**Background**

Plasma etch and deposition chambers take their RF power through a matching network, which must retune whenever the plasma changes. The network's builder needs a motorized variable vacuum capacitor that drops into its chassis and is set by its controller.

**Goals**

- Tune from 20 pF or less to 225 pF or more, in steps no coarser than 0.2 pF.
- Sweep the whole range in 3 s.
- Hold the setting with the power off, and find a reference again without an added switch.
- Never let the electrodes touch, even if the drive overruns.
- Last 50,000 full sweeps. Worn drive parts must be replaceable without breaking the vacuum.

**Constraints**

- Carry 100 A rms continuously at 13.56 MHz, and withstand a 13 kV peak test. Both end faces are live terminals; the motor is earthed.
- Straps and cooling air keep the outer surface at 110 °C or less.
- Terminal faces are 115 ±0.5 mm apart. The lower one takes four M5 screws on a 45 mm circle, entering 3.5 mm. The upper one takes four M5 on a 55 mm circle, through a 1.5 mm strap plate that centres on a 44.5 mm register.
- The motor stands on a chassis plate 184 mm above the lower face, with a 22 mm hole and four M3 screws on a 31 mm square.
- The controller drives a two-phase stepping motor at 1.2 A a phase through a six-way 2.54 mm header, and reads a 5 V position sensor through a four-way 1.25 mm header.
- The capacitor's body stays within 75 mm diameter.
- Volume is 2,000 a year, at a made cost under 450 euros with the motor.
- The maker builds brazed vacuum tubes. It has no benches for pumping units one at a time, and each furnace load takes a day, so heats must be few.

---

## What the network asks of the gaps and the drive

I design for 250 pF, 15 kV and 120 A, which leaves room over the brief's 225 pF, 13 kV and 100 A. For conditioned copper in vacuum I allow 20 kV/mm. A 0.6 mm gap would see 13/0.6 = 21.7 kV/mm in the test, so it fails. At 0.8 mm the smallest cylinder sees 13/(14.6 × ln(15.4/14.6)) = 16.7 kV/mm, which leaves something for electrodes that sit off centre.

Air pressure is the main mechanical load. The motor must move the electrodes against it, and the setting must hold against it without current.

## Fitting 225 pF between two fixed faces

| Choice | Alternative | Why it loses |
| --- | --- | --- |
| Nested cups | Two flat discs, 0.8 mm apart at their closest | 225 × 0.8/0.00885 = 20,300 mm², a 161 mm disc; 75 mm is allowed |
| Nested cups | One pair of cylinders | Even at 75 mm across, 0.0556 × 37.5/0.8 = 2.6 pF/mm needs 86 mm of overlap and nearly 80 mm of travel; the faces are 115 mm apart |
| Current through the bellows | Sliding contacts in the vacuum | They run dry and shed copper into the gaps, and a bellows is still needed |
| Rod guide inside the bellows | Guide above the end plate | A 61.5 mm bush from 115 mm up ends at 176.5 mm; the motor's pilot is at 182 mm, which leaves no room for bearing and coupling |
| Screw with 1.411 mm lead | 8 mm screw with 5 mm lead | 12.4 × 5/200 = 0.31 pF a step, and it runs back under load |
| Copper collars | Nickel-iron-cobalt collars | They need copper plating; bare, they have over five times copper's RF surface resistance |
| Sealing in the furnace | Exhaust tube, pumped and pinched off | Needs the pumping benches that the maker lacks |

Five fixed and five moving cups make nine gaps at a mean diameter of 39.6 mm: 9 × 0.0556 × 19.8/0.8 = 12.4 pF/mm. Overlap at full mesh runs from 20.2 mm at the outer gap to 17.0 mm at the inner one, which gives 232 pF. Rims and floors add to this; I estimate 253 pF in all.

The height adds up as 8 (fixed plate) + 23.8 (electrodes) + 2 (moving plate) + 74.2 (bellows) + 7 (roof of the drive plate) = 115 mm.

## One bellows, four duties

The bellows seals the vessel, carries the current, stops the rod from turning and loads the screw. It measures 46 × 32 mm and works between 74.2 and 54.0 mm.

- **Load.** Air inside presses the moving plate toward full mesh with π/4 × 39² × 0.101 = 121 N. The bellows' own spring adds between -38 and +77 N by estimate. The sum stays between about 83 and 200 N and never reverses, so the thread has no free backlash.
- **Current.** Its wall is about 285 mm long on a girth of 123 mm. Bare stainless steel would have 6.3 × 285/123 = 14.6 mΩ at 13.56 MHz, or 146 W at 100 A. With 0.04 mm of copper this falls to 0.96 × 285/123 = 2.2 mΩ cold, or 22 W.
- **Heat.** A copper guide tube stands 0.36 mm inside the plated folds. It leads their heat to the drive end plate and steadies all but the lowest 21 mm of them.

## A screw that stays where it is left

The 5/16-18 UNC thread is cut with stock tools, which serves the price aim. Its lead angle is near 3.7°; greased bronze on steel at a friction of 0.10 holds up to about 6.6°. One turn gives 12.4 × 1.411 = 17.5 pF, and one of 200 steps 0.087 pF. Lifting 200 N takes 200 × 3.51 × tan(3.7° + 9.2°) = 160 N mm at a friction of 0.14. The motor gives 180 N mm running.

The rod's head slides in an 18 mm bush with 0.015 mm of play after plating. About 30 mm stays guided at both ends of travel, so the electrodes' tips move about 0.03 mm.

Both stops are solid metal. At full mesh the head lands on the guide tube's floor, with the rims still 1.6 mm from the opposite floors. After 14.3 turns, or 20.2 mm, it meets a shoulder in the bush; this is the controller's reference. A thrust ball bearing carries the screw, and a circlip under a bronze bush limits its lift to 0.05 mm.

## Keeping 13 kV off the motor

The screw is live. A PEEK coupling with flats in its bores has no metal of its own. It leaves a 6 mm web between the bores and about 42 mm of surface between the shafts. It is bonded to the motor's shaft and slides on the screw's, so no thrust reaches the motor.

## Copper around a ceramic

From brazing heat, copper shrinks about 0.53 mm more than alumina over 58.4 mm. Collars with 0.8 mm walls yield to this. When hot they stand clear of the ceramic's lands, which then centre nothing, so a jig holds both end plates by their rims.

| Pieces | Material | Process | What it asks of the shape |
| --- | --- | --- | --- |
| End plates, seal cap, moving plate, guide tube | Oxygen-free copper | Turned | Spigots 0.05 mm under their seats, 0.02 mm where they set the gaps; copper left under every blind hole |
| Collars | Oxygen-free copper | Spun from 1 mm sheet, then bored and faced | Radius at the flare |
| Ten cups | Oxygen-free copper | Deep drawn | Inner radius of three thicknesses; a 16 mm hole to locate by |
| Ceramic tube | Alumina | Pressed, fired, ends ground and metallised | Even wall, chamfered edges |
| Bellows | 316L, copper plated | Hydroformed | Plain cuffs at both ends |
| Rod | Oxygen-free copper, nickel plated | Turned, ground | One plain sliding diameter |
| Bush, thrust bush, nut | CuSn12 bronze | Turned | Relief at the end of the bush's bore |
| Lead screw | 303 stainless steel | Turned, milled | Thread ends before the circlip's groove |
| Disc; housing | Copper; 6061-T6 | Turned; disc milled, housing cross drilled | Open notches; masked thread and seat |
| Coupling | PEEK | Turned, broached | Short profiles with chip room behind |

Bought parts are the NEMA 17 stepping motor with its leads, a 250-line encoder with its cable, an 8 × 16 × 5 thrust bearing, circlip, screws, washers, plugs, ties and labels.

## Two heats, then the bench

1. Braze each set of cups to its plate with a silver-copper-palladium filler. It stays solid in the next run.
2. Set guide tube, bellows, rod and moving set in the drive plate, still unbrazed. Stack this head on the upper collar, ceramic, lower collar and fixed set in the jig.
3. With the fixed end up, lay the seal cap 1 mm off its seat on a waved ring of filler. The furnace empties the vessel past the cap's blade, then the ring melts with the filler in the other seams and seals it. Silver plate the outside afterwards.
4. Screw the nut into the rod. Build the screw, bearing, bush and disc as one unit, run it into the nut and fit three M3 screws.
5. Condition the gaps with rising voltage, then measure capacitance against turns.
6. Bond the coupling to the motor, fit the encoder, slide the coupling onto the screw and plug in the wiring.

## Check against the brief

| Target | Verdict |
| --- | --- |
| 225 pF or more | Met: 232 pF from the cylinders alone, and 232 - 0.5 × 12.4 = 226 pF with the faces 0.5 mm too far apart |
| 20 pF or less | To be tested: estimate 14 pF |
| Steps of 0.2 pF | Met: 0.087 pF |
| Sweep in 3 s | To be tested: 13.3 turns at 600 rpm and one at 60 rpm take 2.3 s, plus ramps |
| Holds without power | Met: 3.7° lead angle against 6.6° of friction |
| Reference without a switch | Met: solid stop at least capacitance |
| Electrodes never touch | Met: 1.6 - 0.5 = 1.1 mm left at the full-mesh stop with the faces 0.5 mm too close; sideways, rod play takes 0.03 of 0.8 mm |
| 50,000 sweeps | To be tested: the bellows' copper is estimated at 100,000 |
| Drive replaceable | Met for screw, nut, bearing, bush and motor, which are on the air side; the rod is brazed in, so its wear is to be tested |
| 100 A, surface at 110 °C | To be tested: the hottest fold is estimated near 220 °C |
| 13 kV | To be tested on every unit; the field rises at the rims and wherever the sets sit off centre. The coupling needs the same test, from screw to motor |
| Terminal, register and motor faces, headers | 115 mm between faces is met at nominal size; the ±0.5 mm is to be tested, since the tolerances of five brazed pieces add up in it. The rest is met: M5 circles of 45 and 55 mm, 44.5 mm register, motor face at 184 mm with a 22 mm pilot and holes on a 31 mm square, plugs of six ways at 2.54 mm and four at 1.25 mm |
| 75 mm diameter | Met: 65 mm |
| 450 euros | Not costed, which must be done before release; furnace sealing, spun collars, a stock thread and a standard motor serve it |
| 2,000 a year, few heats | Not shown: two heats each, but the number that fits a furnace load is to be worked out |

These weak spots remain; those with a task or a question stay open:

- The torque margin is only 20 N mm at high friction. The motor must be measured at 600 rpm under 200 N, and a stronger one chosen if it falls short.
- A stop struck at full speed can wedge the screw, so the controller must slow to 60 rpm for the last turn. The buyer has yet to be asked for this.
- The inner cups are shorter, so the first turns from least capacitance are not linear.
- The lower M5 threads are 4 mm deep in copper that brazing has softened. Whether they bear 1.1 N m is to be tested.
- The encoder's cable has no screen, so the motor must stand outside the RF compartment. If the buyer's chassis doesn't allow that, the cable needs a screen.
- A leaking vessel is replaced whole.

design.py (build123d, millimetres) builds the pieces and their assembly, and ends with product, the parts list, where each made piece names the folder of its shop programs. Its other words: bodies: what moves as one, the first standing still; joins: how the copies of a body hold; joints: a tree, each at 0 in the pose drawn; flexible: thin and springy; stops: copies that meet at the end of a range; couples: gears, screws, belts and cables; springs: their two ends; order: each copy with the way it comes from, and how far; show: about six seconds of the product at work; stands: false if it is held, hung or bolted down; mounted: what a wall, door or bench holds; part_of: the larger machine; in_place: wound, tied or threaded where it sits; yearly: how many are made in a year; spec: the ratings, loads, sizes and flows of such a product; harnesses: wires and cables with their ends, holds and runs, cut to length; fills: oil, gas, sand, potting or vacuum in a vessel, not drawn; tolerances: datums, sizes and fits that matter, by piece. Part 1 of 2:

FILE: design.py
"""Motorized variable vacuum capacitor: 15 to 250 pF, 15 kV test, 120 A at 13.56 MHz."""
from math import asin, atan2, cos, degrees, radians, sin, tan

from build123d import *


FIT = 0.03  # play of a sliding or centring fit, off the shaft
BRAZE = 0.05  # play of a brazed seat, off the spigot
CENTRE = 0.02  # play of a brazed seat that sets the electrodes' gaps, off the spigot
EDGE = 0.3
POINT = 140  # drill point
PITCH = {3: 0.5, 5: 0.8}
FINE = 1  # pitch of the M12 and M18 threads

# Envelope
LENGTH, BODY_D, RIM_R = 115, 65, 1
CERAMIC_Z, CERAMIC_L, CERAMIC_EDGE = 21, 64, 0.3
CERAMIC_BORE, LAND_L = 55, 2.5  # a ground land at each end locates it in the collar
COLLAR_D, FLARE_D, FLARE_R = 60, 64.4, 1
COLLAR_T, COLLAR_SHEET = 0.8, 1  # spun, then bored and faced to its wall
COLLAR_BORE = COLLAR_D - 2 * COLLAR_T
SPIGOT_D, SPIGOT_L = COLLAR_BORE - BRAZE, 3
BASE_RIM, RECESS_D, RECESS_H = 5, 30, 3.5
BASE_T = BASE_RIM + SPIGOT_L
CAP_D, CAP_T, CROWN_D, CROWN_H = 22, 1.5, 17, 1.5
PORT_D, BLADE_L, BLADE_T, BLADE_FOOT = 12, 3, 4, 0.2  # pump-out hole, and the blade that centres the cap in it
FLANGE_T, FLANGE_BEVEL = 11, 2
FLANGE_Z = LENGTH - FLANGE_T
LOWER_COLLAR_L = CERAMIC_Z - BASE_RIM
UPPER_COLLAR_L = FLANGE_Z - CERAMIC_Z - CERAMIC_L
POCKET_D, POCKET_BEVEL, ROOF_T, OPENING_D = 47.5, 3.5, 7, 28  # room for the bellows and the seat of the guide tube

# Terminal faces: four M5 on a 45 mm circle below, and on a 55 mm circle above
TERMINAL, BASE_PCD, FLANGE_PCD, TERMINAL_ANGLE, TERMINAL_SINK = 5, 45, 55, 45, 6
BASE_TAP, FLANGE_TAP = 4, 8.2
TERMINAL_L, STRAP_ROOM = 10, 4  # the screws stand open for an RF strap of 0.3 to 1.8 mm; tighten to 1.1 N m
WASHER_T, LOCK_WASHER_T = 1, 1.2

# Electrodes: nine gaps give 12.4 pF a millimetre of overlap
CUP_T, CUP_R, OUTER_CUP_D = 0.4, 1.2, 50.8
GAP, TIP_GAP, SPAN = 0.8, 1.6, 23.8  # SPAN: from plate to plate at full mesh
PILOT_D, PILOT_H = 16, 2.3
PLATE_D, PLATE_T = 48, 2
PLATE_Z = BASE_T + SPAN

# Drive: a 5/16-18 UNC screw, 17.5 pF a turn
SCREW_D, LEAD, TURNS = 7.94, 1.411, 14.3
STROKE = LEAD * TURNS

# Bellows: stainless, with copper on both faces for the RF current, its heat and the filler
BELLOWS_D, BELLOWS_BORE, BELLOWS_COPPER, CUFF_L = 46, 32, 0.04, 2.5
CUFF_SEAT_D = BELLOWS_BORE - 2 * BELLOWS_COPPER - BRAZE
BELLOWS_Z = PLATE_Z + PLATE_T
BELLOWS_L = LENGTH - ROOF_T - BELLOWS_Z

# Guide tube: close inside the bellows, it steadies the folds and leads their heat to the drive end plate
TUBE_D, TUBE_BORE, TUBE_Z, TUBE_TOP = 31.2, 24, 57.5, 114.5
TUBE_FLOOR, TUBE_HOLE, BREATHER_D, BREATHER_PCD = 2.5, 13.5, 2, 21.5
TUBE_SEAT, TUBE_L = LENGTH - ROOF_T - TUBE_Z, TUBE_TOP - TUBE_Z

# Moving rod: its head is captive in the tube, lands on the tube's floor at full mesh, and slides in the bush
ROD_D, ROD_PLAY, HEAD_L, STEM_D, FOOT_D, FOOT_L = 18, 0.025, 34, 13, 10, 4.8  # its nickel leaves 0.015 of play
ROD_BORE_L, ROD_TAP, MOUTH_D, MOUTH_L, KEY_W = 30, 10.6, 12.2, 3, 2.5
FOOT_SOCKET = FOOT_L + 0.2
ROD_Z = BELLOWS_Z + CUFF_L
STEM_L = TUBE_Z + TUBE_FLOOR - ROD_Z
ROD_L = STEM_L + HEAD_L

# Travelling nut: screwed home in the rod by M12 x 1
NUT_D, NUT_L, SHANK_D, SHANK_L, SHANK_THREAD, SHANK_BORE = 14, 12, 12, 9, 6.5, 8.2
NUT_Z = ROD_Z + ROD_L

# Locating disc: a 44.5 h7 register, centred by the bush
DISC_D, DISC_T, DISC_EDGE = 44.5, 5, 0.4
DISC_SCREW, DISC_SCREW_L, DISC_TAP, DISC_PCD, DISC_ANGLE, DISC_HOLE = 3, 6, 4.3, 38, -45, 3.4  # tighten to 0.3 N m
NOTCH_W, NOTCH_H = 6.5, 2.5
VENT_D, VENT_PCD, VENT_ANGLE = 2, 25, DISC_ANGLE + 60
PLENUM_D, PLENUM_H, WELL_D, WELL_H = 28, 1, 21.1, 2

# Guide bush: its foot fits the tube, and its M18 x 1 neck takes the housing
BUSH_Z, BUSH_D, BUSH_FOOT_L, BUSH_BORE, NECK_D, NECK_L = 61.5, 21, 24, 14.5, 18, 7
BUSH_SEAT = LENGTH + PLENUM_H - BUSH_Z
BUSH_STOP = NUT_Z + STROKE - BUSH_Z  # the rod's stop at least capacitance
BUSH_L = BUSH_SEAT + NECK_L
RELIEF_D, RELIEF_L = 18.4, 4  # the hone runs out here, under the stop

# Bearing housing
HOUSING_D, HOUSING_TOP, HOUSING_EDGE = 21, 137, 0.7
GREASE_D, GREASE_Z, GREASE_ANGLE = 3, 125.5, -25
HOUSING_Z = LENGTH + DISC_T - WELL_H
HOUSING_L = HOUSING_TOP - HOUSING_Z
JOURNAL_D, BEARING_D, BEARING_H, RACE_T = 8, 16, 5, 1.5  # thrust ball bearing 8 x 16 x 5
FLOOR_T, FLOOR_HOLE, HOUSING_TAP = 1.5, 10, 5.8
FLOOR_Z = HOUSING_TOP - BEARING_H - FLOOR_T
THRUST_D, THRUST_T, THRUST_L, THRUST_BORE = 14, 1, 1.4, 8.02  # flanged bush in the floor

# Lead screw: a 1/4 inch shaft with two flats and a slot
SHAFT_D, SHAFT_L, SHOULDER_D, SHOULDER_T = 6.35, 16, 13, 1
FLAT_L, OVER_FLAT, FLAT_ANGLE, SLOT_W, SLOT_H = 10, 6, 10, 1.5, 2.5
SCREW_L, THREAD_L = 44, 34  # under the shoulder
RING_D, RING_T, GROOVE_D, GROOVE_W, END_PLAY = 10.6, 0.8, 7.6, 0.9, 0.05  # circlip DIN 471 8 x 0.8
GROOVE_Z = FLOOR_Z - THRUST_T - END_PLAY - RING_T - HOUSING_TOP
SHAFT_TIP = SHOULDER_T + SHAFT_L

# Coupling: all insulator. It drives by the flats in its bores, and is free to slide 1.5 either way on the screw's shaft
COUPLING_D, COUPLING_L, COUPLING_Z, COUPLING_EDGE = 16, 32, 143.5, 0.5
LOWER_MOUTH, LOWER_BORE_H, LOWER_PILOT = 2.5, 12, 5.6
UPPER_BORE, UPPER_MOUTH, UPPER_BORE_H, UPPER_PILOT, CHIP_ROOM = 5.03, 5, 12, 4, 1

# Motor: NEMA 17 face, with its encoder
MOTOR_Z, MOTOR_W, MOTOR_L, MOTOR_CORNER, STACK_D, LAMINATION = 184, 42, 39, 4, 50, 0.5
MOTOR_HOLES, MOTOR_PILOT_D, MOTOR_PILOT_H = 31, 22, 2
FRONT_BELL, REAR_BELL, BELL_NOTCH_W, BELL_NOTCH_H, TAPE_W = 11.2, 12.5, 30, 1.5, 27
MOTOR_SHAFT_D, MOTOR_SHAFT_L, MOTOR_OVER_FLAT, MOTOR_SCREW_SINK = 5, 20, 4.5, 3
ENCODER_D, ENCODER_H, SKIRT_Z, SKIRT_TOP = 22, 11.3, 2.5, 7.5
SOCKET_Y, SOCKET_Z, SOCKET_DEPTH = 14, 4, 2
ENCODER_Z = MOTOR_Z + MOTOR_L
GROMMET_Z, GROMMET_W, GROMMET_H, GROMMET_OUT, OUTLET_PITCH = 216, 11, 4, 1.5, 1.6
GROMMET_IN = 2  # its seat in the rear bell

# Labels
FILM, LABEL_Z, LABEL_H, LABEL_FROM, LABEL_ARC = 0.1, 95.5, 6.5, -55, 95
MOTOR_LABEL = (23.5, 11.5)

# Wiring to the network's controller: net, colour and amps, from pin 1 onward. Each phase of the motor has a centre tap
PHASE_AMPS, ENCODER_AMPS, SIGNAL_AMPS = 1.2, 0.03, 0.004
MOTOR_LEADS = {"A+": "black", "A_COM": "yellow", "A-": "green", "B+": "red", "B_COM": "white", "B-": "blue"}
ENCODER_CORES = [("+5V", "red", ENCODER_AMPS), ("ENC_A", "green", SIGNAL_AMPS),
                 ("GND", "black", ENCODER_AMPS), ("ENC_B", "white", SIGNAL_AMPS)]
LEAD_D, CABLE_D = 1.4, 3.3
LEAD_SIZE, CABLE_KIND = "AWG24", "4x0.08 grey cable"  # the conductors' sizes
FOLD_R, OUTER_FOLD_R, DRESS_STEP = 5.5, 7, 3
CABLE_FOLD_R = 12.5
PLUG_L, PLUG_W, PLUG_H, PLUG_BACK, NOSE_H, LIP_L, WAYS = 13.5, 15.3, 7.5, 2.5, 4, 8.5, 2.54
ENCODER_PLUG, ENCODER_WAYS = (7, 4.5, 3), 1.25
SLEEVE_GAP, SLEEVE_L, MARKER_FROM, MARKER_L = 2, 15, 42, 8  # along the encoder's cable
TIE_W, TIE_STUB, TIE_D, WIDE_TIE_L, TIE_HEAD_ANGLE = 4.6, 4, 12.5, 22, 30
SMALL_TIE_W, SMALL_TIE_D = 2.5, 4.2
SMALL_TIES = {40: -70, 144: 100}  # how far along the leads each one sits, and the angle of its head

UP = (Align.CENTER, Align.CENTER, Align.MIN)
CUT = Mode.SUBTRACT


def barrel(d, z0, z1, mode=Mode.ADD):
    """A round step or bore on the piece's axis."""
    with Locations((0, 0, z0)):
        Cylinder(d / 2, z1 - z0, align=UP, mode=mode)


def rims(part, *circles):
    """The round edges on the piece's axis, each given as (diameter, z)."""
    return [e for e in part.edges().filter_by(GeomType.CIRCLE) for d, z in circles
            if abs(2 * e.radius - d) < 1e-3 and (e.arc_center - Vector(0, 0, z)).length < 1e-3]


def drill_depth(size, tap):
    """Full-diameter depth of the hole under a tap."""
    return tap + 1.5 * PITCH[size] + 0.1


def cone(d):
    return d / 2 / tan(radians(POINT / 2))


def blind_thread(size, tap, sink):
    """The room of a countersunk, tapped blind hole under z = 0."""
    core, depth = size - PITCH[size], drill_depth(size, tap)
    with BuildPart() as hole:
        with BuildSketch(Plane.XZ):
            Polygon((0, 0), (0, -depth - cone(core)), (core / 2, -depth), (core / 2, -tap), (size / 2, -tap),
                    (size / 2, (size - sink) / 2), (sink / 2, 0), align=None)
        revolve()
    return hole.part


def make_ceramic_tube():
    ends = -LAND_L, CERAMIC_L + LAND_L
    with BuildPart() as tube:
        barrel(BODY_D, 0, CERAMIC_L)
        barrel(SPIGOT_D, *ends)
        barrel(CERAMIC_BORE, *ends, CUT)
        chamfer(tube.edges().filter_by(GeomType.CIRCLE), CERAMIC_EDGE)
    return tube.part


def make_collar(length):
    """Its flare at z = 0 is brazed to the ceramic, and yields as they cool."""
    spun, under = COLLAR_D - 2 * COLLAR_SHEET, COLLAR_T - COLLAR_SHEET
    with BuildPart() as collar:
        barrel(COLLAR_D, under, length)
        barrel(FLARE_D, under, COLLAR_T)
        barrel(spun, under, length, CUT)
        fillet(rims(collar, (COLLAR_D, COLLAR_T)), FLARE_R)
        fillet(rims(collar, (spun, under)), FLARE_R + COLLAR_SHEET)
        barrel(COLLAR_BORE, under, length, CUT)
        split(bisect_by=Plane.XY)
    return collar.part


def make_fixed_end_plate():
    top = BASE_T + PILOT_H
    hole = blind_thread(TERMINAL, BASE_TAP, TERMINAL_SINK)
    with BuildPart() as plate:
        barrel(COLLAR_D, 0, BASE_RIM)
        barrel(SPIGOT_D, BASE_RIM, BASE_T)
        barrel(PILOT_D - CENTRE, BASE_T, top)
        barrel(RECESS_D, 0, RECESS_H, CUT)
        barrel(PORT_D, 0, top, CUT)
        fillet(rims(plate, (COLLAR_D, 0)), RIM_R)
        chamfer(rims(plate, (RECESS_D, 0), (COLLAR_D, BASE_RIM), (SPIGOT_D, BASE_T), (PILOT_D - CENTRE, top)), EDGE)
        with PolarLocations(BASE_PCD / 2, 4, TERMINAL_ANGLE):
            add(hole, rotation=(180, 0, 0), mode=CUT)
    return plate.part


def make_seal_cap():
    """In the furnace it stands 1 off its seat on a waved ring of filler; the vessel empties past its blade until that melts."""
    with BuildPart() as cap:
        barrel(PORT_D - BRAZE, 0, BLADE_L)
        barrel(CAP_D, -CAP_T, 0)
        barrel(CROWN_D, -CAP_T - CROWN_H, -CAP_T)
        chamfer(rims(cap, (PORT_D - BRAZE, BLADE_L), (CAP_D, -CAP_T), (CROWN_D, -CAP_T - CROWN_H)), EDGE)
        with Locations((0, 0, BLADE_FOOT)), GridLocations(0, BLADE_T + PORT_D, 1, 2):
            Box(PORT_D, PORT_D, BLADE_L, align=UP, mode=CUT)
    return cap.part


def make_drive_end_plate():
    terminal = blind_thread(TERMINAL, FLANGE_TAP, TERMINAL_SINK)
    fixing = blind_thread(DISC_SCREW, DISC_TAP, DISC_HOLE)
    with BuildPart() as plate:
        barrel(BODY_D, 0, FLANGE_T)
        chamfer(rims(plate, (BODY_D, 0)), FLANGE_BEVEL)
        barrel(SPIGOT_D, -SPIGOT_L, 0)
        barrel(POCKET_D, -SPIGOT_L, FLANGE_T - ROOF_T, CUT)
        barrel(OPENING_D, 0, FLANGE_T, CUT)
        fillet(rims(plate, (BODY_D, FLANGE_T)), RIM_R)
        chamfer(rims(plate, (POCKET_D, -SPIGOT_L)), POCKET_BEVEL)
        chamfer(rims(plate, (SPIGOT_D, -SPIGOT_L), (OPENING_D, FLANGE_T)), EDGE)
        with Locations((0, 0, FLANGE_T)):
            with PolarLocations(FLANGE_PCD / 2, 4, TERMINAL_ANGLE):
                add(terminal, mode=CUT)
            with PolarLocations(DISC_PCD / 2, 3, DISC_ANGLE):
                add(fixing, mode=CUT)
    return plate.part


def cup_size(n):
    """Diameter and height of the n-th cup from outside: even ones are fixed, odd ones move."""
    return OUTER_CUP_D - 2 * n * (GAP + CUP_T), SPAN - TIP_GAP - n * CUP_T


def make_electrode(n):
    d, height = cup_size(n)
    with BuildPart() as cup:
        barrel(d, 0, height)
        barrel(d - 2 * CUP_T, CUP_T, height, CUT)
        fillet(rims(cup, (d, 0)), CUP_R + CUP_T)
        fillet(rims(cup, (d - 2 * CUP_T, CUP_T)), CUP_R)
        barrel(PILOT_D, 0, CUP_T, CUT)
    return cup.part


def make_moving_plate():
    top = PLATE_T + CUFF_L
    with BuildPart() as plate:
        barrel(PLATE_D, 0, PLATE_T)
        barrel(PILOT_D - CENTRE, -PILOT_H, 0)
        barrel(CUFF_SEAT_D, PLATE_T, top)
        barrel(FOOT_D, top - FOOT_SOCKET, top, CUT)
        fillet(rims(plate, (PLATE_D, PLATE_T)), RIM_R)
        chamfer(rims(plate, (PLATE_D, 0), (PILOT_D - CENTRE, -PILOT_H), (CUFF_SEAT_D, top), (FOOT_D, top)), EDGE)
    return plate.part


def make_bellows():
    """Its folds lie between two cuffs, which are brazed over the seats of moving plate and guide tube."""
    with BuildPart() as bellows:
        barrel(BELLOWS_D, 0, BELLOWS_L)
        barrel(BELLOWS_BORE, 0, BELLOWS_L, CUT)
    return bellows.part


def make_guide_tube():
    spigot = OPENING_D - CENTRE
    with BuildPart() as tube:
        barrel(TUBE_D, 0, TUBE_SEAT)
        barrel(CUFF_SEAT_D, TUBE_SEAT - CUFF_L, TUBE_SEAT)
        barrel(spigot, TUBE_SEAT, TUBE_L)
        barrel(TUBE_BORE, TUBE_FLOOR, TUBE_L, CUT)
        barrel(TUBE_HOLE, 0, TUBE_FLOOR, CUT)
        fillet(rims(tube, (TUBE_D, 0)), RIM_R)
        chamfer(rims(tube, (CUFF_SEAT_D, TUBE_SEAT - CUFF_L), (spigot, TUBE_L), (TUBE_BORE, TUBE_L)), EDGE)
        with PolarLocations(BREATHER_PCD / 2, 4):
            barrel(BREATHER_D, 0, TUBE_FLOOR, CUT)
    return tube.part


def make_moving_rod():
    """z = 0 is the shoulder that stands on the moving plate."""
    foot, head = FOOT_D - FIT, ROD_D - ROD_PLAY
    with BuildPart() as rod:
        barrel(foot, -FOOT_L, 0)
        barrel(STEM_D, 0, STEM_L)
        barrel(head, STEM_L, ROD_L)
        barrel(SHANK_D - FINE, ROD_L - ROD_BORE_L, ROD_L, CUT)
        barrel(SHANK_D, ROD_L - ROD_TAP, ROD_L, CUT)
        barrel(MOUTH_D, ROD_L - MOUTH_L, ROD_L, CUT)
        chamfer(rims(rod, (foot, -FOOT_L), (head, STEM_L), (head, ROD_L)), EDGE)
        with Locations((0, 0, ROD_L)):
            Box(ROD_D, KEY_W, KEY_W, mode=CUT)  # a tubular key holds it here while the nut is tightened
    return rod.part


def make_travelling_nut():
    """z = 0 is the shoulder that seats on the rod."""
    shank = SHANK_D - FIT
    with BuildPart() as nut:
        barrel(NUT_D, 0, NUT_L)
        barrel(shank, -SHANK_L, 0)
        chamfer(rims(nut, (NUT_D, NUT_L)), EDGE)
        chamfer(rims(nut, (shank, -SHANK_L)), 0.7 * FINE)
        barrel(SHANK_BORE, -SHANK_L, 0, CUT)
        barrel(SCREW_D, 0, NUT_L, CUT)
        with Locations((0, 0, NUT_L)):
            Box(NUT_D, SLOT_W, 2 * SLOT_W, mode=CUT)  # for the driver
    return nut.part


def make_guide_bush():
    foot, neck = TUBE_BORE - FIT, NECK_D - FIT
    with BuildPart() as bush:
        barrel(foot, 0, BUSH_FOOT_L)
        barrel(BUSH_D, 0, BUSH_SEAT)
        barrel(neck, 0, BUSH_L)
        barrel(ROD_D, 0, BUSH_STOP, CUT)
        barrel(RELIEF_D, BUSH_STOP - RELIEF_L, BUSH_STOP, CUT)
        barrel(BUSH_BORE, 0, BUSH_L, CUT)
        chamfer(rims(bush, (neck, BUSH_L)), 0.7 * FINE)
        chamfer(rims(bush, (foot, 0), (foot, BUSH_FOOT_L), (ROD_D, 0)), EDGE)
        with GridLocations(0, BUSH_D + TUBE_BORE, 1, 2):
            Box(TUBE_BORE, TUBE_BORE, BUSH_FOOT_L, align=UP, mode=CUT)  # for a 21 spanner; the bellows breathes past them
    return bush.part


def make_locating_disc():
    with BuildPart() as disc:
        barrel(DISC_D, 0, DISC_T)
        barrel(PLENUM_D, 0, PLENUM_H, CUT)
        barrel(NECK_D, 0, DISC_T, CUT)
        barrel(WELL_D, DISC_T - WELL_H, DISC_T, CUT)
        chamfer(rims(disc, (DISC_D, DISC_T)), DISC_EDGE)
        chamfer(rims(disc, (NECK_D, PLENUM_H)), EDGE)
        with BuildSketch(Plane.XY.offset(DISC_T)):
            with PolarLocations(DISC_PCD / 2, 3, DISC_ANGLE):
                SlotCenterPoint((NOTCH_W / 2, 0), (0, 0), NOTCH_W)
        extrude(amount=-NOTCH_H, mode=CUT)
        with PolarLocations(DISC_PCD / 2, 3, DISC_ANGLE):
            Hole(DISC_HOLE / 2)
        with PolarLocations(VENT_PCD / 2, 3, VENT_ANGLE):
            Hole(VENT_D / 2)
    return disc.part


def make_bearing_housing():
    with BuildPart() as housing:
        barrel(HOUSING_D, 0, HOUSING_L)
        barrel(NECK_D, 0, HOUSING_TAP, CUT)
        barrel(NECK_D - FINE, 0, FLOOR_Z - HOUSING_Z, CUT)
        barrel(FLOOR_HOLE, 0, HOUSING_L, CUT)
        barrel(BEARING_D, HOUSING_L - BEARING_H, HOUSING_L, CUT)
        chamfer(rims(housing, (HOUSING_D, HOUSING_L)), HOUSING_EDGE)
        chamfer(rims(housing, (HOUSING_D, 0), (BEARING_D, HOUSING_L)), EDGE)
        with BuildSketch(Plane.YZ):
            with Locations((0, GREASE_Z - HOUSING_Z)):
                Circle(GREASE_D / 2)
        extrude(amount=HOUSING_D, mode=CUT)
    return housing.part


def make_thrust_bush():
    """The screw's side bearing. Its flange takes the ring when the screw is driven against the stop at full mesh."""
    with BuildPart() as bush:
        barrel(THRUST_D, -THRUST_T, 0)
        barrel(FLOOR_HOLE - FIT, 0, THRUST_L)
        barrel(THRUST_BORE, -THRUST_T, THRUST_L, CUT)
    return bush.part


def make_lead_screw():
    """z = 0 is the face of the shoulder that lies on the bearing."""
    crest, journal, shaft = SCREW_D - FIT, JOURNAL_D - FIT, SHAFT_D - FIT
    with BuildPart() as screw:
        barrel(crest, -SCREW_L, THREAD_L - SCREW_L)
        barrel(journal, THREAD_L - SCREW_L, GROOVE_Z)
        barrel(GROOVE_D, GROOVE_Z, GROOVE_Z + GROOVE_W)
        barrel(journal, GROOVE_Z + GROOVE_W, 0)
        barrel(SHOULDER_D, 0, SHOULDER_T)
        barrel(shaft, SHOULDER_T, SHAFT_TIP)
        chamfer(rims(screw, (crest, -SCREW_L)), 0.7 * LEAD)
        chamfer(rims(screw, (shaft, SHAFT_TIP), (SHOULDER_D, SHOULDER_T)), EDGE)
        with Locations((0, 0, SHAFT_TIP)):
            Box(SHAFT_D, SLOT_W, 2 * SLOT_H, rotation=(0, 0, 45), mode=CUT)
            with PolarLocations(OVER_FLAT, 2, 0, 180):
                Box(SHAFT_D, SHAFT_D, 2 * FLAT_L, mode=CUT)
    return screw.part


def keyholes():
    """The sections of the coupling's bores: two flats for the screw's shaft, one for the motor's."""
    with BuildSketch() as lower:
        Circle(SHAFT_D / 2)
        with PolarLocations(OVER_FLAT + FIT / 2, 2, 0, 180):
            Rectangle(SHAFT_D, SHAFT_D, mode=CUT)
    with BuildSketch() as upper:
        Circle(UPPER_BORE / 2)
        with Locations((MOTOR_OVER_FLAT + FIT, 0)):
            Rectangle(MOTOR_SHAFT_D, MOTOR_SHAFT_D, mode=CUT)
    return lower.sketch, upper.sketch


def make_coupling():
    lower, upper = keyholes()
    with BuildPart() as coupling:
        barrel(COUPLING_D, 0, COUPLING_L)
        chamfer(coupling.edges().filter_by(GeomType.CIRCLE), COUPLING_EDGE)
        barrel(SHAFT_D, 0, LOWER_MOUTH, CUT)
        extrude(lower, LOWER_BORE_H, mode=CUT)
        barrel(LOWER_PILOT, 0, LOWER_BORE_H + CHIP_ROOM, CUT)
        barrel(UPPER_BORE, COUPLING_L - UPPER_MOUTH, COUPLING_L, CUT)
        extrude(Plane.XY.offset(COUPLING_L) * upper, -UPPER_BORE_H, mode=CUT)
        barrel(UPPER_PILOT, COUPLING_L - UPPER_BORE_H - CHIP_ROOM, COUPLING_L, CUT)
    return coupling.part


# Bought parts

def make_washer(d, bore, t, split=0):
    with BuildPart() as washer:
        barrel(d, 0, t)
        barrel(bore, 0, t, CUT)
        if split:
            Box(d, split, t, align=(Align.MIN, Align.CENTER, Align.MIN), mode=CUT)
    return washer.part


def make_pan_screw(size, length, head_d, head_h):
    with BuildPart() as screw:
        barrel(size, -length, 0)
        barrel(head_d, 0, head_h)
        fillet(rims(screw, (head_d, head_h)), 0.55 * head_h)
        fillet(rims(screw, (head_d, 0)), 0.22 * head_h)
        chamfer(rims(screw, (size, -length)), 0.12 * size)
        with Locations((0, 0, head_h)), PolarLocations(0, 2, 0, 180):
            Box(size, size / 4, head_h, mode=CUT)
    return screw.part


def make_bell(height):
    """z = 0 is its outer face; four corner posts carry the stack."""
    with BuildPart() as bell:
        with BuildSketch() as outline:
            Rectangle(MOTOR_W, MOTOR_W)
            chamfer(outline.vertices(), MOTOR_CORNER)
        extrude(amount=height)
        chamfer(bell.edges().group_by(Axis.Z)[0], EDGE)
        with Locations((0, 0, height)), PolarLocations(0, 2, 0, 180):
            Box(MOTOR_W, BELL_NOTCH_W, 2 * BELL_NOTCH_H, mode=CUT)
    return bell.part


def make_motor_front_bell():
    bell = make_bell(FRONT_BELL)
    with BuildPart() as front:
        add(bell)
        barrel(34, 0, 0.5, CUT)
        barrel(MOTOR_PILOT_D, -MOTOR_PILOT_H, 0.5)
        barrel(8, -MOTOR_PILOT_H, 0, CUT)
        barrel(MOTOR_SHAFT_D + FIT, 0, FRONT_BELL, CUT)
        with GridLocations(MOTOR_HOLES, MOTOR_HOLES, 2, 2):
            barrel(3, 0, 4.5, CUT)
    return front.part


def make_motor_stator():
    height = MOTOR_L - FRONT_BELL - REAR_BELL
    with BuildPart() as stator:
        Box(MOTOR_W, MOTOR_W, height, align=UP)
        barrel(STACK_D, 0, height, Mode.INTERSECT)
        with BuildSketch(Plane.XZ), Locations((STACK_D / 2, height / 2)):
            with GridLocations(0, LAMINATION, 1, int(height / LAMINATION) - 1):
                Rectangle(0.2, 0.1)
        revolve(mode=CUT)
        with Locations((0, 0, height / 2)), PolarLocations(0, 2, 0, 180):
            Box(MOTOR_W, TAPE_W, height + 2 * BELL_NOTCH_H)
        Hole((MOTOR_SHAFT_D + FIT) / 2)
    return stator.part


def make_motor_rear_bell():
    bell, head = make_bell(REAR_BELL), make_pan_screw(3, 1, 5.4, 2.2)
    with BuildPart() as rear:
        add(bell)
        Hole((MOTOR_SHAFT_D + FIT) / 2)
        with GridLocations(MOTOR_HOLES, MOTOR_HOLES, 2, 2):
            barrel(7, 0, MOTOR_SCREW_SINK, CUT)
            with Locations((0, 0, MOTOR_SCREW_SINK)):
                add(head, rotation=(180, 0, 0))
        with Locations((0, -MOTOR_W / 2, ENCODER_Z - GROMMET_Z)):
            Box(GROMMET_W, 2 * GROMMET_IN, GROMMET_H, mode=CUT)
    return rear.part


def make_motor_grommet():
    """It grips the six leads, and keeps them off the bell's edge. y = 0 is the face that they leave."""
    with BuildPart() as grommet:
        with BuildSketch(Plane.XZ):
            Rectangle(GROMMET_W, GROMMET_H)
            with GridLocations(OUTLET_PITCH, OUTLET_PITCH, 3, 2):
                Circle(LEAD_D / 2, mode=CUT)
        extrude(amount=GROMMET_OUT + GROMMET_IN)
        fillet(grommet.faces().sort_by(Axis.Y)[-1].outer_wire().edges(), EDGE)
    return grommet.part


def make_motor_shaft():
    with BuildPart() as shaft:
        barrel(MOTOR_SHAFT_D - 0.01, -MOTOR_SHAFT_L, MOTOR_L + ENCODER_H - 0.5)
        chamfer(shaft.edges().filter_by(GeomType.CIRCLE), EDGE)
        with Locations((MOTOR_OVER_FLAT, 0, -MOTOR_SHAFT_L)):
            Box(MOTOR_SHAFT_D, MOTOR_SHAFT_D, 30, mode=CUT)
    return shaft.part


def make_encoder():
    with BuildPart() as encoder:
        barrel(ENCODER_D, 0, ENCODER_H)
        fillet(rims(encoder, (ENCODER_D, ENCODER_H)), 1)
        barrel(ENCODER_D + 0.8, SKIRT_Z, SKIRT_TOP)
        Box(ENCODER_D + 2, 7, SKIRT_TOP, align=UP)  # the cover's two latches
        with Locations((0, 0, (SKIRT_Z + SKIRT_TOP) / 2)), GridLocations(ENCODER_D + 2, 0, 2, 1):
            Box(1.6, 3, 3, mode=CUT)
        Box(15, SOCKET_Y - SOCKET_DEPTH, SKIRT_TOP, align=(Align.CENTER, Align.MIN, Align.MIN))
        with Locations((0, SOCKET_Y - SOCKET_DEPTH / 2, SOCKET_Z)):
            Box(10, SOCKET_DEPTH, 4.4)
            Box(ENCODER_PLUG[0], SOCKET_DEPTH, ENCODER_PLUG[2], mode=CUT)
            with Locations((0, -0.5, 0)):
                Box(7.6, 1, 1, mode=CUT)
        Hole(3)
        barrel(8, ENCODER_H - 2, ENCODER_H, CUT)
    return encoder.part


def make_encoder_plug():
    """For a PicoBlade header, four ways."""
    with BuildPart() as plug:
        Box(*ENCODER_PLUG, align=(Align.CENTER, Align.MIN, Align.CENTER))
        with Locations((0, 0.7, 0)):
            Box(7.6, 0.6, 0.8)  # its latching nibs
        with Locations((0, 3.3, 1.5)), GridLocations(ENCODER_WAYS, 0, 4, 1):
            Box(0.7, 1.6, 1, mode=CUT)
    return plug.part


def make_motor_plug():
    """For a KK 254 header, six ways: the leads enter from below, round the origin, and the header's pins from -x."""
    nose, lip = PLUG_BACK - PLUG_L, PLUG_BACK - LIP_L
    with BuildPart() as plug:
        with BuildSketch(Plane.XZ):
            Polygon((nose, 0), (PLUG_BACK, 0), (PLUG_BACK, PLUG_H), (lip + 1, PLUG_H), (lip, PLUG_H - 1),
                    (lip + 2, PLUG_H - 1), (lip + 2, NOSE_H), (nose, NOSE_H), align=None)
            Polygon((nose, 0), (nose + 2, -0.7), (nose + 3, 0), align=None)  # locking ramp
        extrude(amount=PLUG_W / 2, both=True)
        with GridLocations(0, WAYS, 1, 6):
            barrel(LEAD_D, 0, NOSE_H, CUT)
            with Locations((nose, 0, NOSE_H / 2)):
                Box(PLUG_L, 1, 1, mode=CUT)
            with Locations((PLUG_BACK, 0, PLUG_H - 2)):
                Box(2, 1.7, 2, mode=CUT)  # a window on each contact
            with Locations((PLUG_BACK - 0.5, 0, 0)):
                Box(1, 0.7, 2.4)  # a rib backs each lead
    return plug.part


def make_cable_tie(across, high, width, stub=0):
    """Drawn tight round wires that run along y; a stub of its tail stands out of its head."""
    thick, head = width / 4, 1.2 * width
    with BuildPart() as tie:
        with BuildSketch(Plane.XZ) as bore:
            if across > high:
                SlotOverall(across, high)
            else:
                Circle(high / 2)
        extrude(offset(bore.sketch, thick, mode=Mode.PRIVATE), width / 2, both=True)
        with Locations((-across / 2 - 0.65 * width, 0, 0)):
            Box(head, 1.6 * width, 1.3 * width)
            with Locations((-(head + stub) / 2, 0, 0)):
                Box(stub + EDGE, width, thick)  # without its teeth
        extrude(bore.sketch, width, both=True, mode=CUT)
    return tie.part


def make_collar_label():
    with BuildPart() as label:
        with BuildSketch(Plane.XZ), Locations((COLLAR_D / 2, 0)):
            Rectangle(FILM, LABEL_H, align=(Align.MIN, Align.MIN))
        revolve(revolution_arc=LABEL_ARC)
    return label.part


def make_motor_label():
    with BuildPart() as label:
        with BuildSketch(Plane.XZ):
            RectangleRounded(*MOTOR_LABEL, 1)
        extrude(amount=FILM)
    return label.part


def at(z, angle=0):
    return Location((0, 0, z), (0, 0, angle))


def hung(z):
    return Location((0, 0, z), (180, 0, 0))


def toward(angle):
    return [cos(radians(angle)), sin(radians(angle)), 0]


def aimed(point, heading, dip, roll=0):
    """A place whose y is turned by heading toward +x and by dip downward; roll lowers its +x side."""
    return Pos(point) * Rot(Z=-heading) * Rot(X=-dip) * Rot(Y=roll)


def spot(place, x=0, y=0, z=0):
    return (place * Pos(x, y, z)).position


def pointing(place, x=0, y=0, z=0):
    return spot(place, x, y, z) - place.position


def lane(tie, across, up):
    """Where one strand of the hank passes a tie."""
    return spot(tie, across, 0, up)


def fold(tie, radius, *aim):
    """Half a turn beside a tie."""
    return [spot(tie * aimed(*aim) * Rot(Z=angle), radius) for angle in range(0, 181, 45)]


def along(way, length, roll=0):
    """The place that lies a length along a wire's way."""
    ahead = way % (length / way.length)
    return aimed(way @ (length / way.length), degrees(atan2(ahead.X, ahead.Y)), -degrees(asin(ahead.Z)), roll)

TERMINALS = PolarLocations(FLANGE_PCD / 2, 4, TERMINAL_ANGLE).locations

# Leads and cable are delivered as one hank behind the motor, in two ties that the installer cuts
OUTLET_AT = Pos(0, MOTOR_W / 2 + GROMMET_OUT, GROMMET_Z)
SOCKET_AT = Pos(0, SOCKET_Y - SOCKET_DEPTH, ENCODER_Z + SOCKET_Z)
PLUG_AT, TAIL_PLUG_AT = aimed((-12.5, 13, 237), -24, -6, -40), aimed((-8.5, 25.5, 224.5), 44, 18, -90)
NEAR, FAR = aimed((5.5, 36, 222), 30, 18), aimed((15.5, 52, 215), 50, 6, 12)
# The leads are folded five times and the cable once; the lay of the inner strands
LEADS_WAY = Spline(
    spot(OUTLET_AT), lane(NEAR, 2.5, -3), lane(FAR, 6, -4),
    *fold(FAR, FOLD_R, (-0.5, 7, -3), -5, -10, -15), lane(FAR, -5, -4),
    *fold(FAR, FOLD_R, (-2.5, -7.5, -3.5), 195, 20, 10), lane(FAR, -1, -0.5),
    *fold(FAR, FOLD_R, (-0.5, 8.5, 3), 15, -20, 155), lane(FAR, -0.5, 4), lane(NEAR, -1, 3.5),
    *fold(NEAR, FOLD_R, (2, -9.5, 2.5), 170, -25, -40), lane(NEAR, 3.5, 1), lane(FAR, 6, 3.5),
    *fold(FAR, OUTER_FOLD_R, (-1.5, 12, 3), -25, -15, 5), lane(FAR, -7.5, 3), lane(NEAR, -4, -0.5),
    spot(NEAR, -5.5, -13, 4), spot(PLUG_AT), tangents=[(0, 1, 0), pointing(PLUG_AT, z=1)], tangent_scalars=[1, 1])
CABLE_WAY = Spline(
    spot(SOCKET_AT, y=ENCODER_PLUG[1]), lane(NEAR, -0.5, 0), lane(FAR, 7.5, 0),
    *fold(FAR, CABLE_FOLD_R, (0, 12.5, -1.5), 5, 5, 0), lane(FAR, -7, -0.5), lane(NEAR, -1.5, -4),
    spot(TAIL_PLUG_AT, y=ENCODER_PLUG[1]), tangents=[(0, 1, 0), pointing(TAIL_PLUG_AT, y=-1)], tangent_scalars=[1, 1])

if __name__ == "__main__":
    assembly = Compound(children=[
        at(0) * make_fixed_end_plate(),  # Fixed end plate-1
        at(RECESS_H) * make_seal_cap(),  # Seal cap-1
        hung(CERAMIC_Z) * make_collar(LOWER_COLLAR_L),  # Lower collar-1
        at(CERAMIC_Z) * make_ceramic_tube(),  # Ceramic tube-1
        at(CERAMIC_Z + CERAMIC_L) * make_collar(UPPER_COLLAR_L),  # Upper collar-1
        at(FLANGE_Z) * make_drive_end_plate(),  # Drive end plate-1
        at(BASE_T) * make_electrode(0),  # Fixed electrode A-1
        at(BASE_T + CUP_T) * make_electrode(2),  # Fixed electrode B-1
        at(BASE_T + 2 * CUP_T) * make_electrode(4),  # Fixed electrode C-1
        at(BASE_T + 3 * CUP_T) * make_electrode(6),  # Fixed electrode D-1
        at(BASE_T + 4 * CUP_T) * make_electrode(8),  # Fixed electrode E-1
        hung(PLATE_Z) * make_electrode(1),  # Moving electrode A-1
        hung(PLATE_Z - CUP_T) * make_electrode(3),  # Moving electrode B-1
        hung(PLATE_Z - 2 * CUP_T) * make_electrode(5),  # Moving electrode C-1
        hung(PLATE_Z - 3 * CUP_T) * make_electrode(7),  # Moving electrode D-1
        hung(PLATE_Z - 4 * CUP_T) * make_electrode(9),  # Moving electrode E-1
        at(PLATE_Z) * make_moving_plate(),  # Moving plate-1
        at(BELLOWS_Z) * make_bellows(),  # Bellows-1
        at(TUBE_Z) * make_guide_tube(),  # Guide tube-1
        at(ROD_Z) * make_moving_rod(),  # Moving rod-1
        at(NUT_Z) * make_travelling_nut(),  # Travelling nut-1
        at(BUSH_Z) * make_guide_bush(),  # Guide bush-1
        at(LENGTH) * make_locating_disc(),  # Locating disc-1
        *[at(LENGTH + DISC_T - NOTCH_H) * place * make_pan_screw(DISC_SCREW, DISC_SCREW_L, 5.6, 2.4)
          for place in PolarLocations(DISC_PCD / 2, 3, DISC_ANGLE)],  # Disc screw
        at(HOUSING_Z, GREASE_ANGLE) * make_bearing_housing(),  # Bearing housing-1
        at(FLOOR_Z) * make_thrust_bush(),  # Thrust bush-1
        at(HOUSING_TOP - BEARING_H) * make_washer(BEARING_D, JOURNAL_D + 0.2, RACE_T),  # Bearing lower race-1
        at(HOUSING_TOP - BEARING_H + RACE_T) * make_washer(BEARING_D - 0.2, JOURNAL_D, BEARING_H - RACE_T),  # Bearing upper race-1
        at(HOUSING_TOP, FLAT_ANGLE) * make_lead_screw(),  # Lead screw-1
        at(HOUSING_TOP + GROOVE_Z) * make_washer(RING_D, GROOVE_D, RING_T, split=2),  # Retaining ring-1
        at(COUPLING_Z, FLAT_ANGLE) * make_coupling(),  # Coupling-1
        at(MOTOR_Z) * make_motor_front_bell(),  # Motor front bell-1
        at(MOTOR_Z + FRONT_BELL) * make_motor_stator(),  # Motor stator-1
        hung(ENCODER_Z) * make_motor_rear_bell(),  # Motor rear bell-1
        OUTLET_AT * make_motor_grommet(),  # Motor grommet-1
        at(MOTOR_Z, FLAT_ANGLE) * make_motor_shaft(),  # Motor shaft-1
        at(ENCODER_Z) * make_encoder(),  # Encoder-1
        SOCKET_AT * make_encoder_plug(),  # Encoder plug-1
        TAIL_PLUG_AT * make_encoder_plug(),  # Encoder plug-2
        PLUG_AT * make_motor_plug(),  # Motor plug-1
        NEAR * Rot(Y=TIE_HEAD_ANGLE) * make_cable_tie(TIE_D, TIE_D, TIE_W, TIE_STUB),  # Cable tie-1
        FAR * make_cable_tie(WIDE_TIE_L, TIE_D, TIE_W, TIE_STUB),  # Wide tie-1
        *[along(LEADS_WAY, *seat) * make_cable_tie(SMALL_TIE_D, SMALL_TIE_D, SMALL_TIE_W) for seat in SMALL_TIES.items()],  # Small tie
        *[at(LENGTH) * place * make_washer(10, 5.3, WASHER_T) for place in TERMINALS],  # Plain washer
        *[at(LENGTH + WASHER_T) * place * make_washer(9.2, 5.1, LOCK_WASHER_T, split=0.6) for place in TERMINALS],  # Lock washer
        *[at(LENGTH + STRAP_ROOM) * place * make_pan_screw(TERMINAL, TERMINAL_L, 9.5, 3.7) for place in TERMINALS],  # Terminal screw
        at(LABEL_Z, LABEL_FROM) * make_collar_label(),  # Collar label-1
        Location((0, -MOTOR_W / 2, MOTOR_Z + MOTOR_L / 2)) * make_motor_label(),  # Motor label-1
    ])


def made(folder, material, finish, *threads):
    return {"folder": folder, "material": material, "finish": finish, "threads": list(threads)}


def thread(male, d, pitch, z0, z1):
    return {"male": male, "d": d, "pitch": pitch, "from": [0, 0, z0], "to": [0, 0, z1]}


def put(copies, way=(0, 0, 1), travel=30):
    return {"put": [copies] if isinstance(copies, str) else copies, "from": list(way), "travel": travel}


def each(piece, count):
    return [f"{piece}-{n + 1}" for n in range(count)]


def chain(copies, how):
    return [[a, b, how] for a, b in zip(copies, copies[1:])]


def jigged(rim, face, seat, size):
    return {"general": "ISO 2768-mK", "datums": [list(face), list(rim)],
            "features": [{"at": list(rim), "size": "h7"}, {"at": list(seat), "size": size, "position": 0.02}]}


def hold(way, length, **by):
    place = along(way, length)
    return {"at": list(spot(place)), "along": list(pointing(place, y=1)), **by}


def dressed(way, marks, covers):
    """Runs that are folded by hand along a way, from each mark to the next; a cover begins at its mark."""
    runs, names = [], list(marks)
    for first, second in zip(names, names[1:]):
        start, length = marks[first], marks[second] - marks[first]
        steps = round(length / DRESS_STEP)
        points = [list(spot(along(way, start + length * n / steps))) for n in range(1, steps)]
        runs.append({"via": [first, round(length, 1), *points, second], "dressed": True, **covers.get(first, {})})
    return runs


def motor_harness():
    """The motor's own leads, one phase above the other in its grommet; the small ties stay on in service."""
    ties = dict(zip(["tie1", "tie2"], SMALL_TIES))
    outlets = [spot(OUTLET_AT, column * OUTLET_PITCH, 0, row * OUTLET_PITCH / 2) for row in (1, -1) for column in (-1, 0, 1)]
    return {
        "name": "Motor leads", "after": "Motor plug-1",
        "ends": {
            "motor": {"on": "Motor grommet-1", "by": "lead", "at": list(spot(OUTLET_AT)), "out": [0, 1, 0],
                      "pins": {str(pin): list(outlet) for pin, outlet in enumerate(outlets, 1)}},
            "driver": {"drawn": "Motor plug-1", "by": "KK 6", "at": list(spot(PLUG_AT)),
                       "out": list(pointing(PLUG_AT, z=-1)), "row": list(pointing(PLUG_AT, y=1))}},
        "holds": {name: hold(LEADS_WAY, ties[name], by=copy, after=copy) for name, copy in zip(ties, each("Small tie", 2))},
        "runs": dressed(LEADS_WAY, {"motor": 0, **ties, "driver": LEADS_WAY.length}, {}),
        "wires": [[net, f"motor.{pin}", f"driver.{pin}", f"{LEAD_SIZE} {colour}", PHASE_AMPS]
                  for pin, (net, colour) in enumerate(MOTOR_LEADS.items(), 1)]}


def encoder_end(copy, place):
    return {"drawn": copy, "by": "PicoBlade 4", "at": list(spot(place, y=ENCODER_PLUG[1])),
            "out": list(pointing(place, y=1)), "row": list(pointing(place, x=-1))}


def encoder_harness():
    """Pin to pin. At each plug a heat-shrink sleeve binds the cores to the jacket; a wrapped marker names the cable."""
    end = CABLE_WAY.length
    marks = {"blue1": SLEEVE_GAP, "blue2": SLEEVE_GAP + SLEEVE_L, "marker1": MARKER_FROM, "marker2": MARKER_FROM + MARKER_L,
             "black1": end - SLEEVE_GAP - SLEEVE_L, "black2": end - SLEEVE_GAP}
    covers = {"blue1": {"cover": "blue shrink"}, "marker1": {"cover": "white tape"}, "black1": {"cover": "shrink"}}
    return {
        "name": "Encoder cable", "after": "Encoder plug-2",
        "ends": {"encoder": {"on": "Encoder-1", **encoder_end("Encoder plug-1", SOCKET_AT)},
                 "counter": encoder_end("Encoder plug-2", TAIL_PLUG_AT)},
        "holds": {name: hold(CABLE_WAY, length) for name, length in marks.items()},
        "runs": dressed(CABLE_WAY, {"encoder": 0, **marks, "counter": end}, covers),
        "cables": [{"kind": CABLE_KIND, "d": CABLE_D, "from": "encoder", "to": "counter",
                    "cores": [[net, str(pin), str(pin), colour, amps] for pin, (net, colour, amps) in enumerate(ENCODER_CORES, 1)]}]}


OFHC, BRONZE, DOWN = "copper OFHC", "bronze CuSn12", (0, 0, -1)
MOTOR = "stepper motor NEMA 17, 42 x 39, double shaft, six leads, 4 V 1.2 A 0.26 Nm"
BEARING = "thrust ball bearing F8-16M, 8 x 16 x 5"
FIXED_SET = [f"Fixed electrode {letter}-1" for letter in "ABCDE"]
MOVING_SET = [f"Moving electrode {letter}-1" for letter in "ABCDE"]
ENVELOPE = ["Seal cap-1", "Fixed end plate-1", "Lower collar-1", "Ceramic tube-1", "Upper collar-1", "Drive end plate-1",
            "Guide tube-1", "Bellows-1"]
MOTOR_PARTS = ["Motor front bell-1", "Motor stator-1", "Motor rear bell-1", "Motor grommet-1", "Motor shaft-1"]
TRAVEL = 360 * TURNS
PULL = 200  # newtons of air pressure and the compressed bellows

product = {
    "name": "Motorized variable vacuum capacitor",
    "yearly": 2000,
    "part_of": "RF matching network",
    "pieces": {
        "Fixed end plate": made("fixed_end_plate", OFHC, "silver"),
        "Seal cap": made("seal_cap", OFHC, "silver"),
        "Lower collar": made("lower_collar", OFHC, "silver"),
        "Ceramic tube": made("ceramic_tube", "ceramic Al2O3", "white ceramic"),
        "Upper collar": made("upper_collar", OFHC, "silver"),
        "Drive end plate": made("drive_end_plate", OFHC, "silver"),
        **{copy[:-2]: made(copy[:-2].lower().replace(" ", "_"), OFHC, "copper") for copy in FIXED_SET + MOVING_SET},
        "Moving plate": made("moving_plate", OFHC, "copper"),
        "Bellows": made("bellows", "stainless steel 316L", "copper"),
        "Guide tube": made("guide_tube", OFHC, "copper"),
        "Moving rod": made("moving_rod", OFHC, "nickel", thread(False, SHANK_D, FINE, ROD_L - ROD_TAP, ROD_L - MOUTH_L)),
        "Travelling nut": made("travelling_nut", BRONZE, "bronze", thread(True, SHANK_D, FINE, -SHANK_L, SHANK_THREAD - SHANK_L),
                               thread(False, SCREW_D, LEAD, 0, NUT_L)),
        "Guide bush": made("guide_bush", BRONZE, "bronze", thread(True, NECK_D, FINE, HOUSING_Z - BUSH_Z, BUSH_L)),
        "Thrust bush": made("thrust_bush", BRONZE, "bronze"),
        "Locating disc": made("locating_disc", "copper", "copper"),
        "Bearing housing": made("bearing_housing", "aluminium 6061-T6", "black anodised",
                                thread(False, NECK_D, FINE, 0, HOUSING_TAP)),
        "Lead screw": made("lead_screw", "stainless steel 303", "stainless steel",
                           thread(True, SCREW_D, LEAD, -SCREW_L, THREAD_L - SCREW_L)),
        "Coupling": made("coupling", "PEEK", "#b3a488 plastic"),
        "Bearing lower race": {"bought": BEARING, "finish": "steel", "grams": 1.5},
        "Bearing upper race": {"bought": BEARING, "finish": "steel", "grams": 2.5},  # with the balls and their cage
        "Retaining ring": {"bought": "circlip DIN 471 8 x 0.8", "material": "spring steel", "finish": "steel", "flexible": True},  # without its lugs
        "Disc screw": {"bought": "ISO7045 M3x6", "finish": "stainless steel"},
        "Terminal screw": {"bought": "ISO7045 M5x10", "material": "brass", "finish": "brass"},
        "Plain washer": {"bought": "ISO7089 M5", "material": "phosphor bronze", "finish": "bronze"},
        "Lock washer": {"bought": "split lock washer DIN 127 M5", "material": "phosphor bronze", "finish": "bronze"},  # drawn flat
        "Motor front bell": {"bought": MOTOR, "finish": "#8c8888 paint", "grams": 35},
        "Motor stator": {"bought": MOTOR, "finish": "black paint", "grams": 190},
        "Motor rear bell": {"bought": MOTOR, "finish": "#8c8888 paint", "grams": 35},
        "Motor grommet": {"bought": MOTOR, "finish": "white plastic", "grams": 0.2},
        "Motor shaft": {"bought": MOTOR, "finish": "steel"},
        "Encoder": {"bought": "optical kit encoder 22 mm, 250 lines, 5 V 0.15 W", "finish": "black plastic", "grams": 5},
        "Encoder plug": {"bought": "crimp plug PicoBlade, 4 ways at 1.25 mm, for AWG28", "finish": "white plastic", "grams": 0.2},
        "Motor plug": {"bought": "insulation-displacement plug KK 254, 6 ways at 2.54 mm, for AWG24", "finish": "white plastic", "grams": 2},
        "Cable tie": {"bought": "cable tie 4.6 mm", "material": "PA6", "finish": "black plastic"},
        "Wide tie": {"bought": "cable tie 4.6 mm", "material": "PA6", "finish": "black plastic"},
        "Small tie": {"bought": "cable tie 2.5 mm", "material": "PA6", "finish": "white plastic"},
        "Collar label": {"bought": "self-adhesive label 50 x 6.5", "material": "PET", "finish": "#d0d0d4 plastic"},
        "Motor label": {"bought": "self-adhesive label 23.5 x 11.5", "material": "PET", "finish": "#c4bcbc plastic"},
    },
    "bodies": {
        "frame": ["Fixed end plate-1"],
        "screw": ["Lead screw-1", "Bearing upper race-1", "Retaining ring-1", "Coupling-1", "Motor shaft-1"],
        "plunger": ["Moving plate-1", *MOVING_SET, "Moving rod-1", "Travelling nut-1"],
    },
    "joins": [
        *chain(ENVELOPE, "braze"),  # in a vacuum furnace; the rings and foils of silver-copper filler are left undrawn
        *chain(["Fixed end plate-1", *FIXED_SET], "braze"),
        *chain(["Moving rod-1", "Moving plate-1", *MOVING_SET], "braze"),
        ["Travelling nut-1", "Moving rod-1", "glue"],  # thread locker
        ["Bearing housing-1", "Guide bush-1", "glue"],  # thread locker
        ["Thrust bush-1", "Bearing housing-1", "glue"],  # retaining compound
        ["Coupling-1", "Motor shaft-1", "glue"],  # epoxy
        *[[screw, "Drive end plate-1", "glue"] for screw in each("Disc screw", 3)],  # thread locker
        ["Retaining ring-1", "Lead screw-1", "snap"],
        *[join for pair in zip(each("Plain washer", 4), each("Lock washer", 4)) for join in chain([*pair[::-1], "Drive end plate-1"], "rests")],
        ["Encoder-1", "Motor rear bell-1", "glue"],  # held by its own two screws, under its cover
        ["Encoder plug-1", "Encoder-1", "snap"],
        ["Collar label-1", "Upper collar-1", "glue"],
        ["Motor label-1", "Motor stator-1", "glue"],
    ],
    "joints": [
        {"name": "tune", "type": "hinge", "on": "frame", "moves": "screw", "at": [0, 0, HOUSING_TOP], "axis": [0, 0, -1], "range": [0, TRAVEL]},
        {"name": "lift", "type": "slide", "on": "frame", "moves": "plunger", "at": [0, 0, NUT_Z], "axis": [0, 0, 1], "range": [0, STROKE]},
    ],
    "couples": [{"follows": "lift", "drive": "tune", "ratio": LEAD / 360, "between": ["Travelling nut-1", "Lead screw-1"]}],
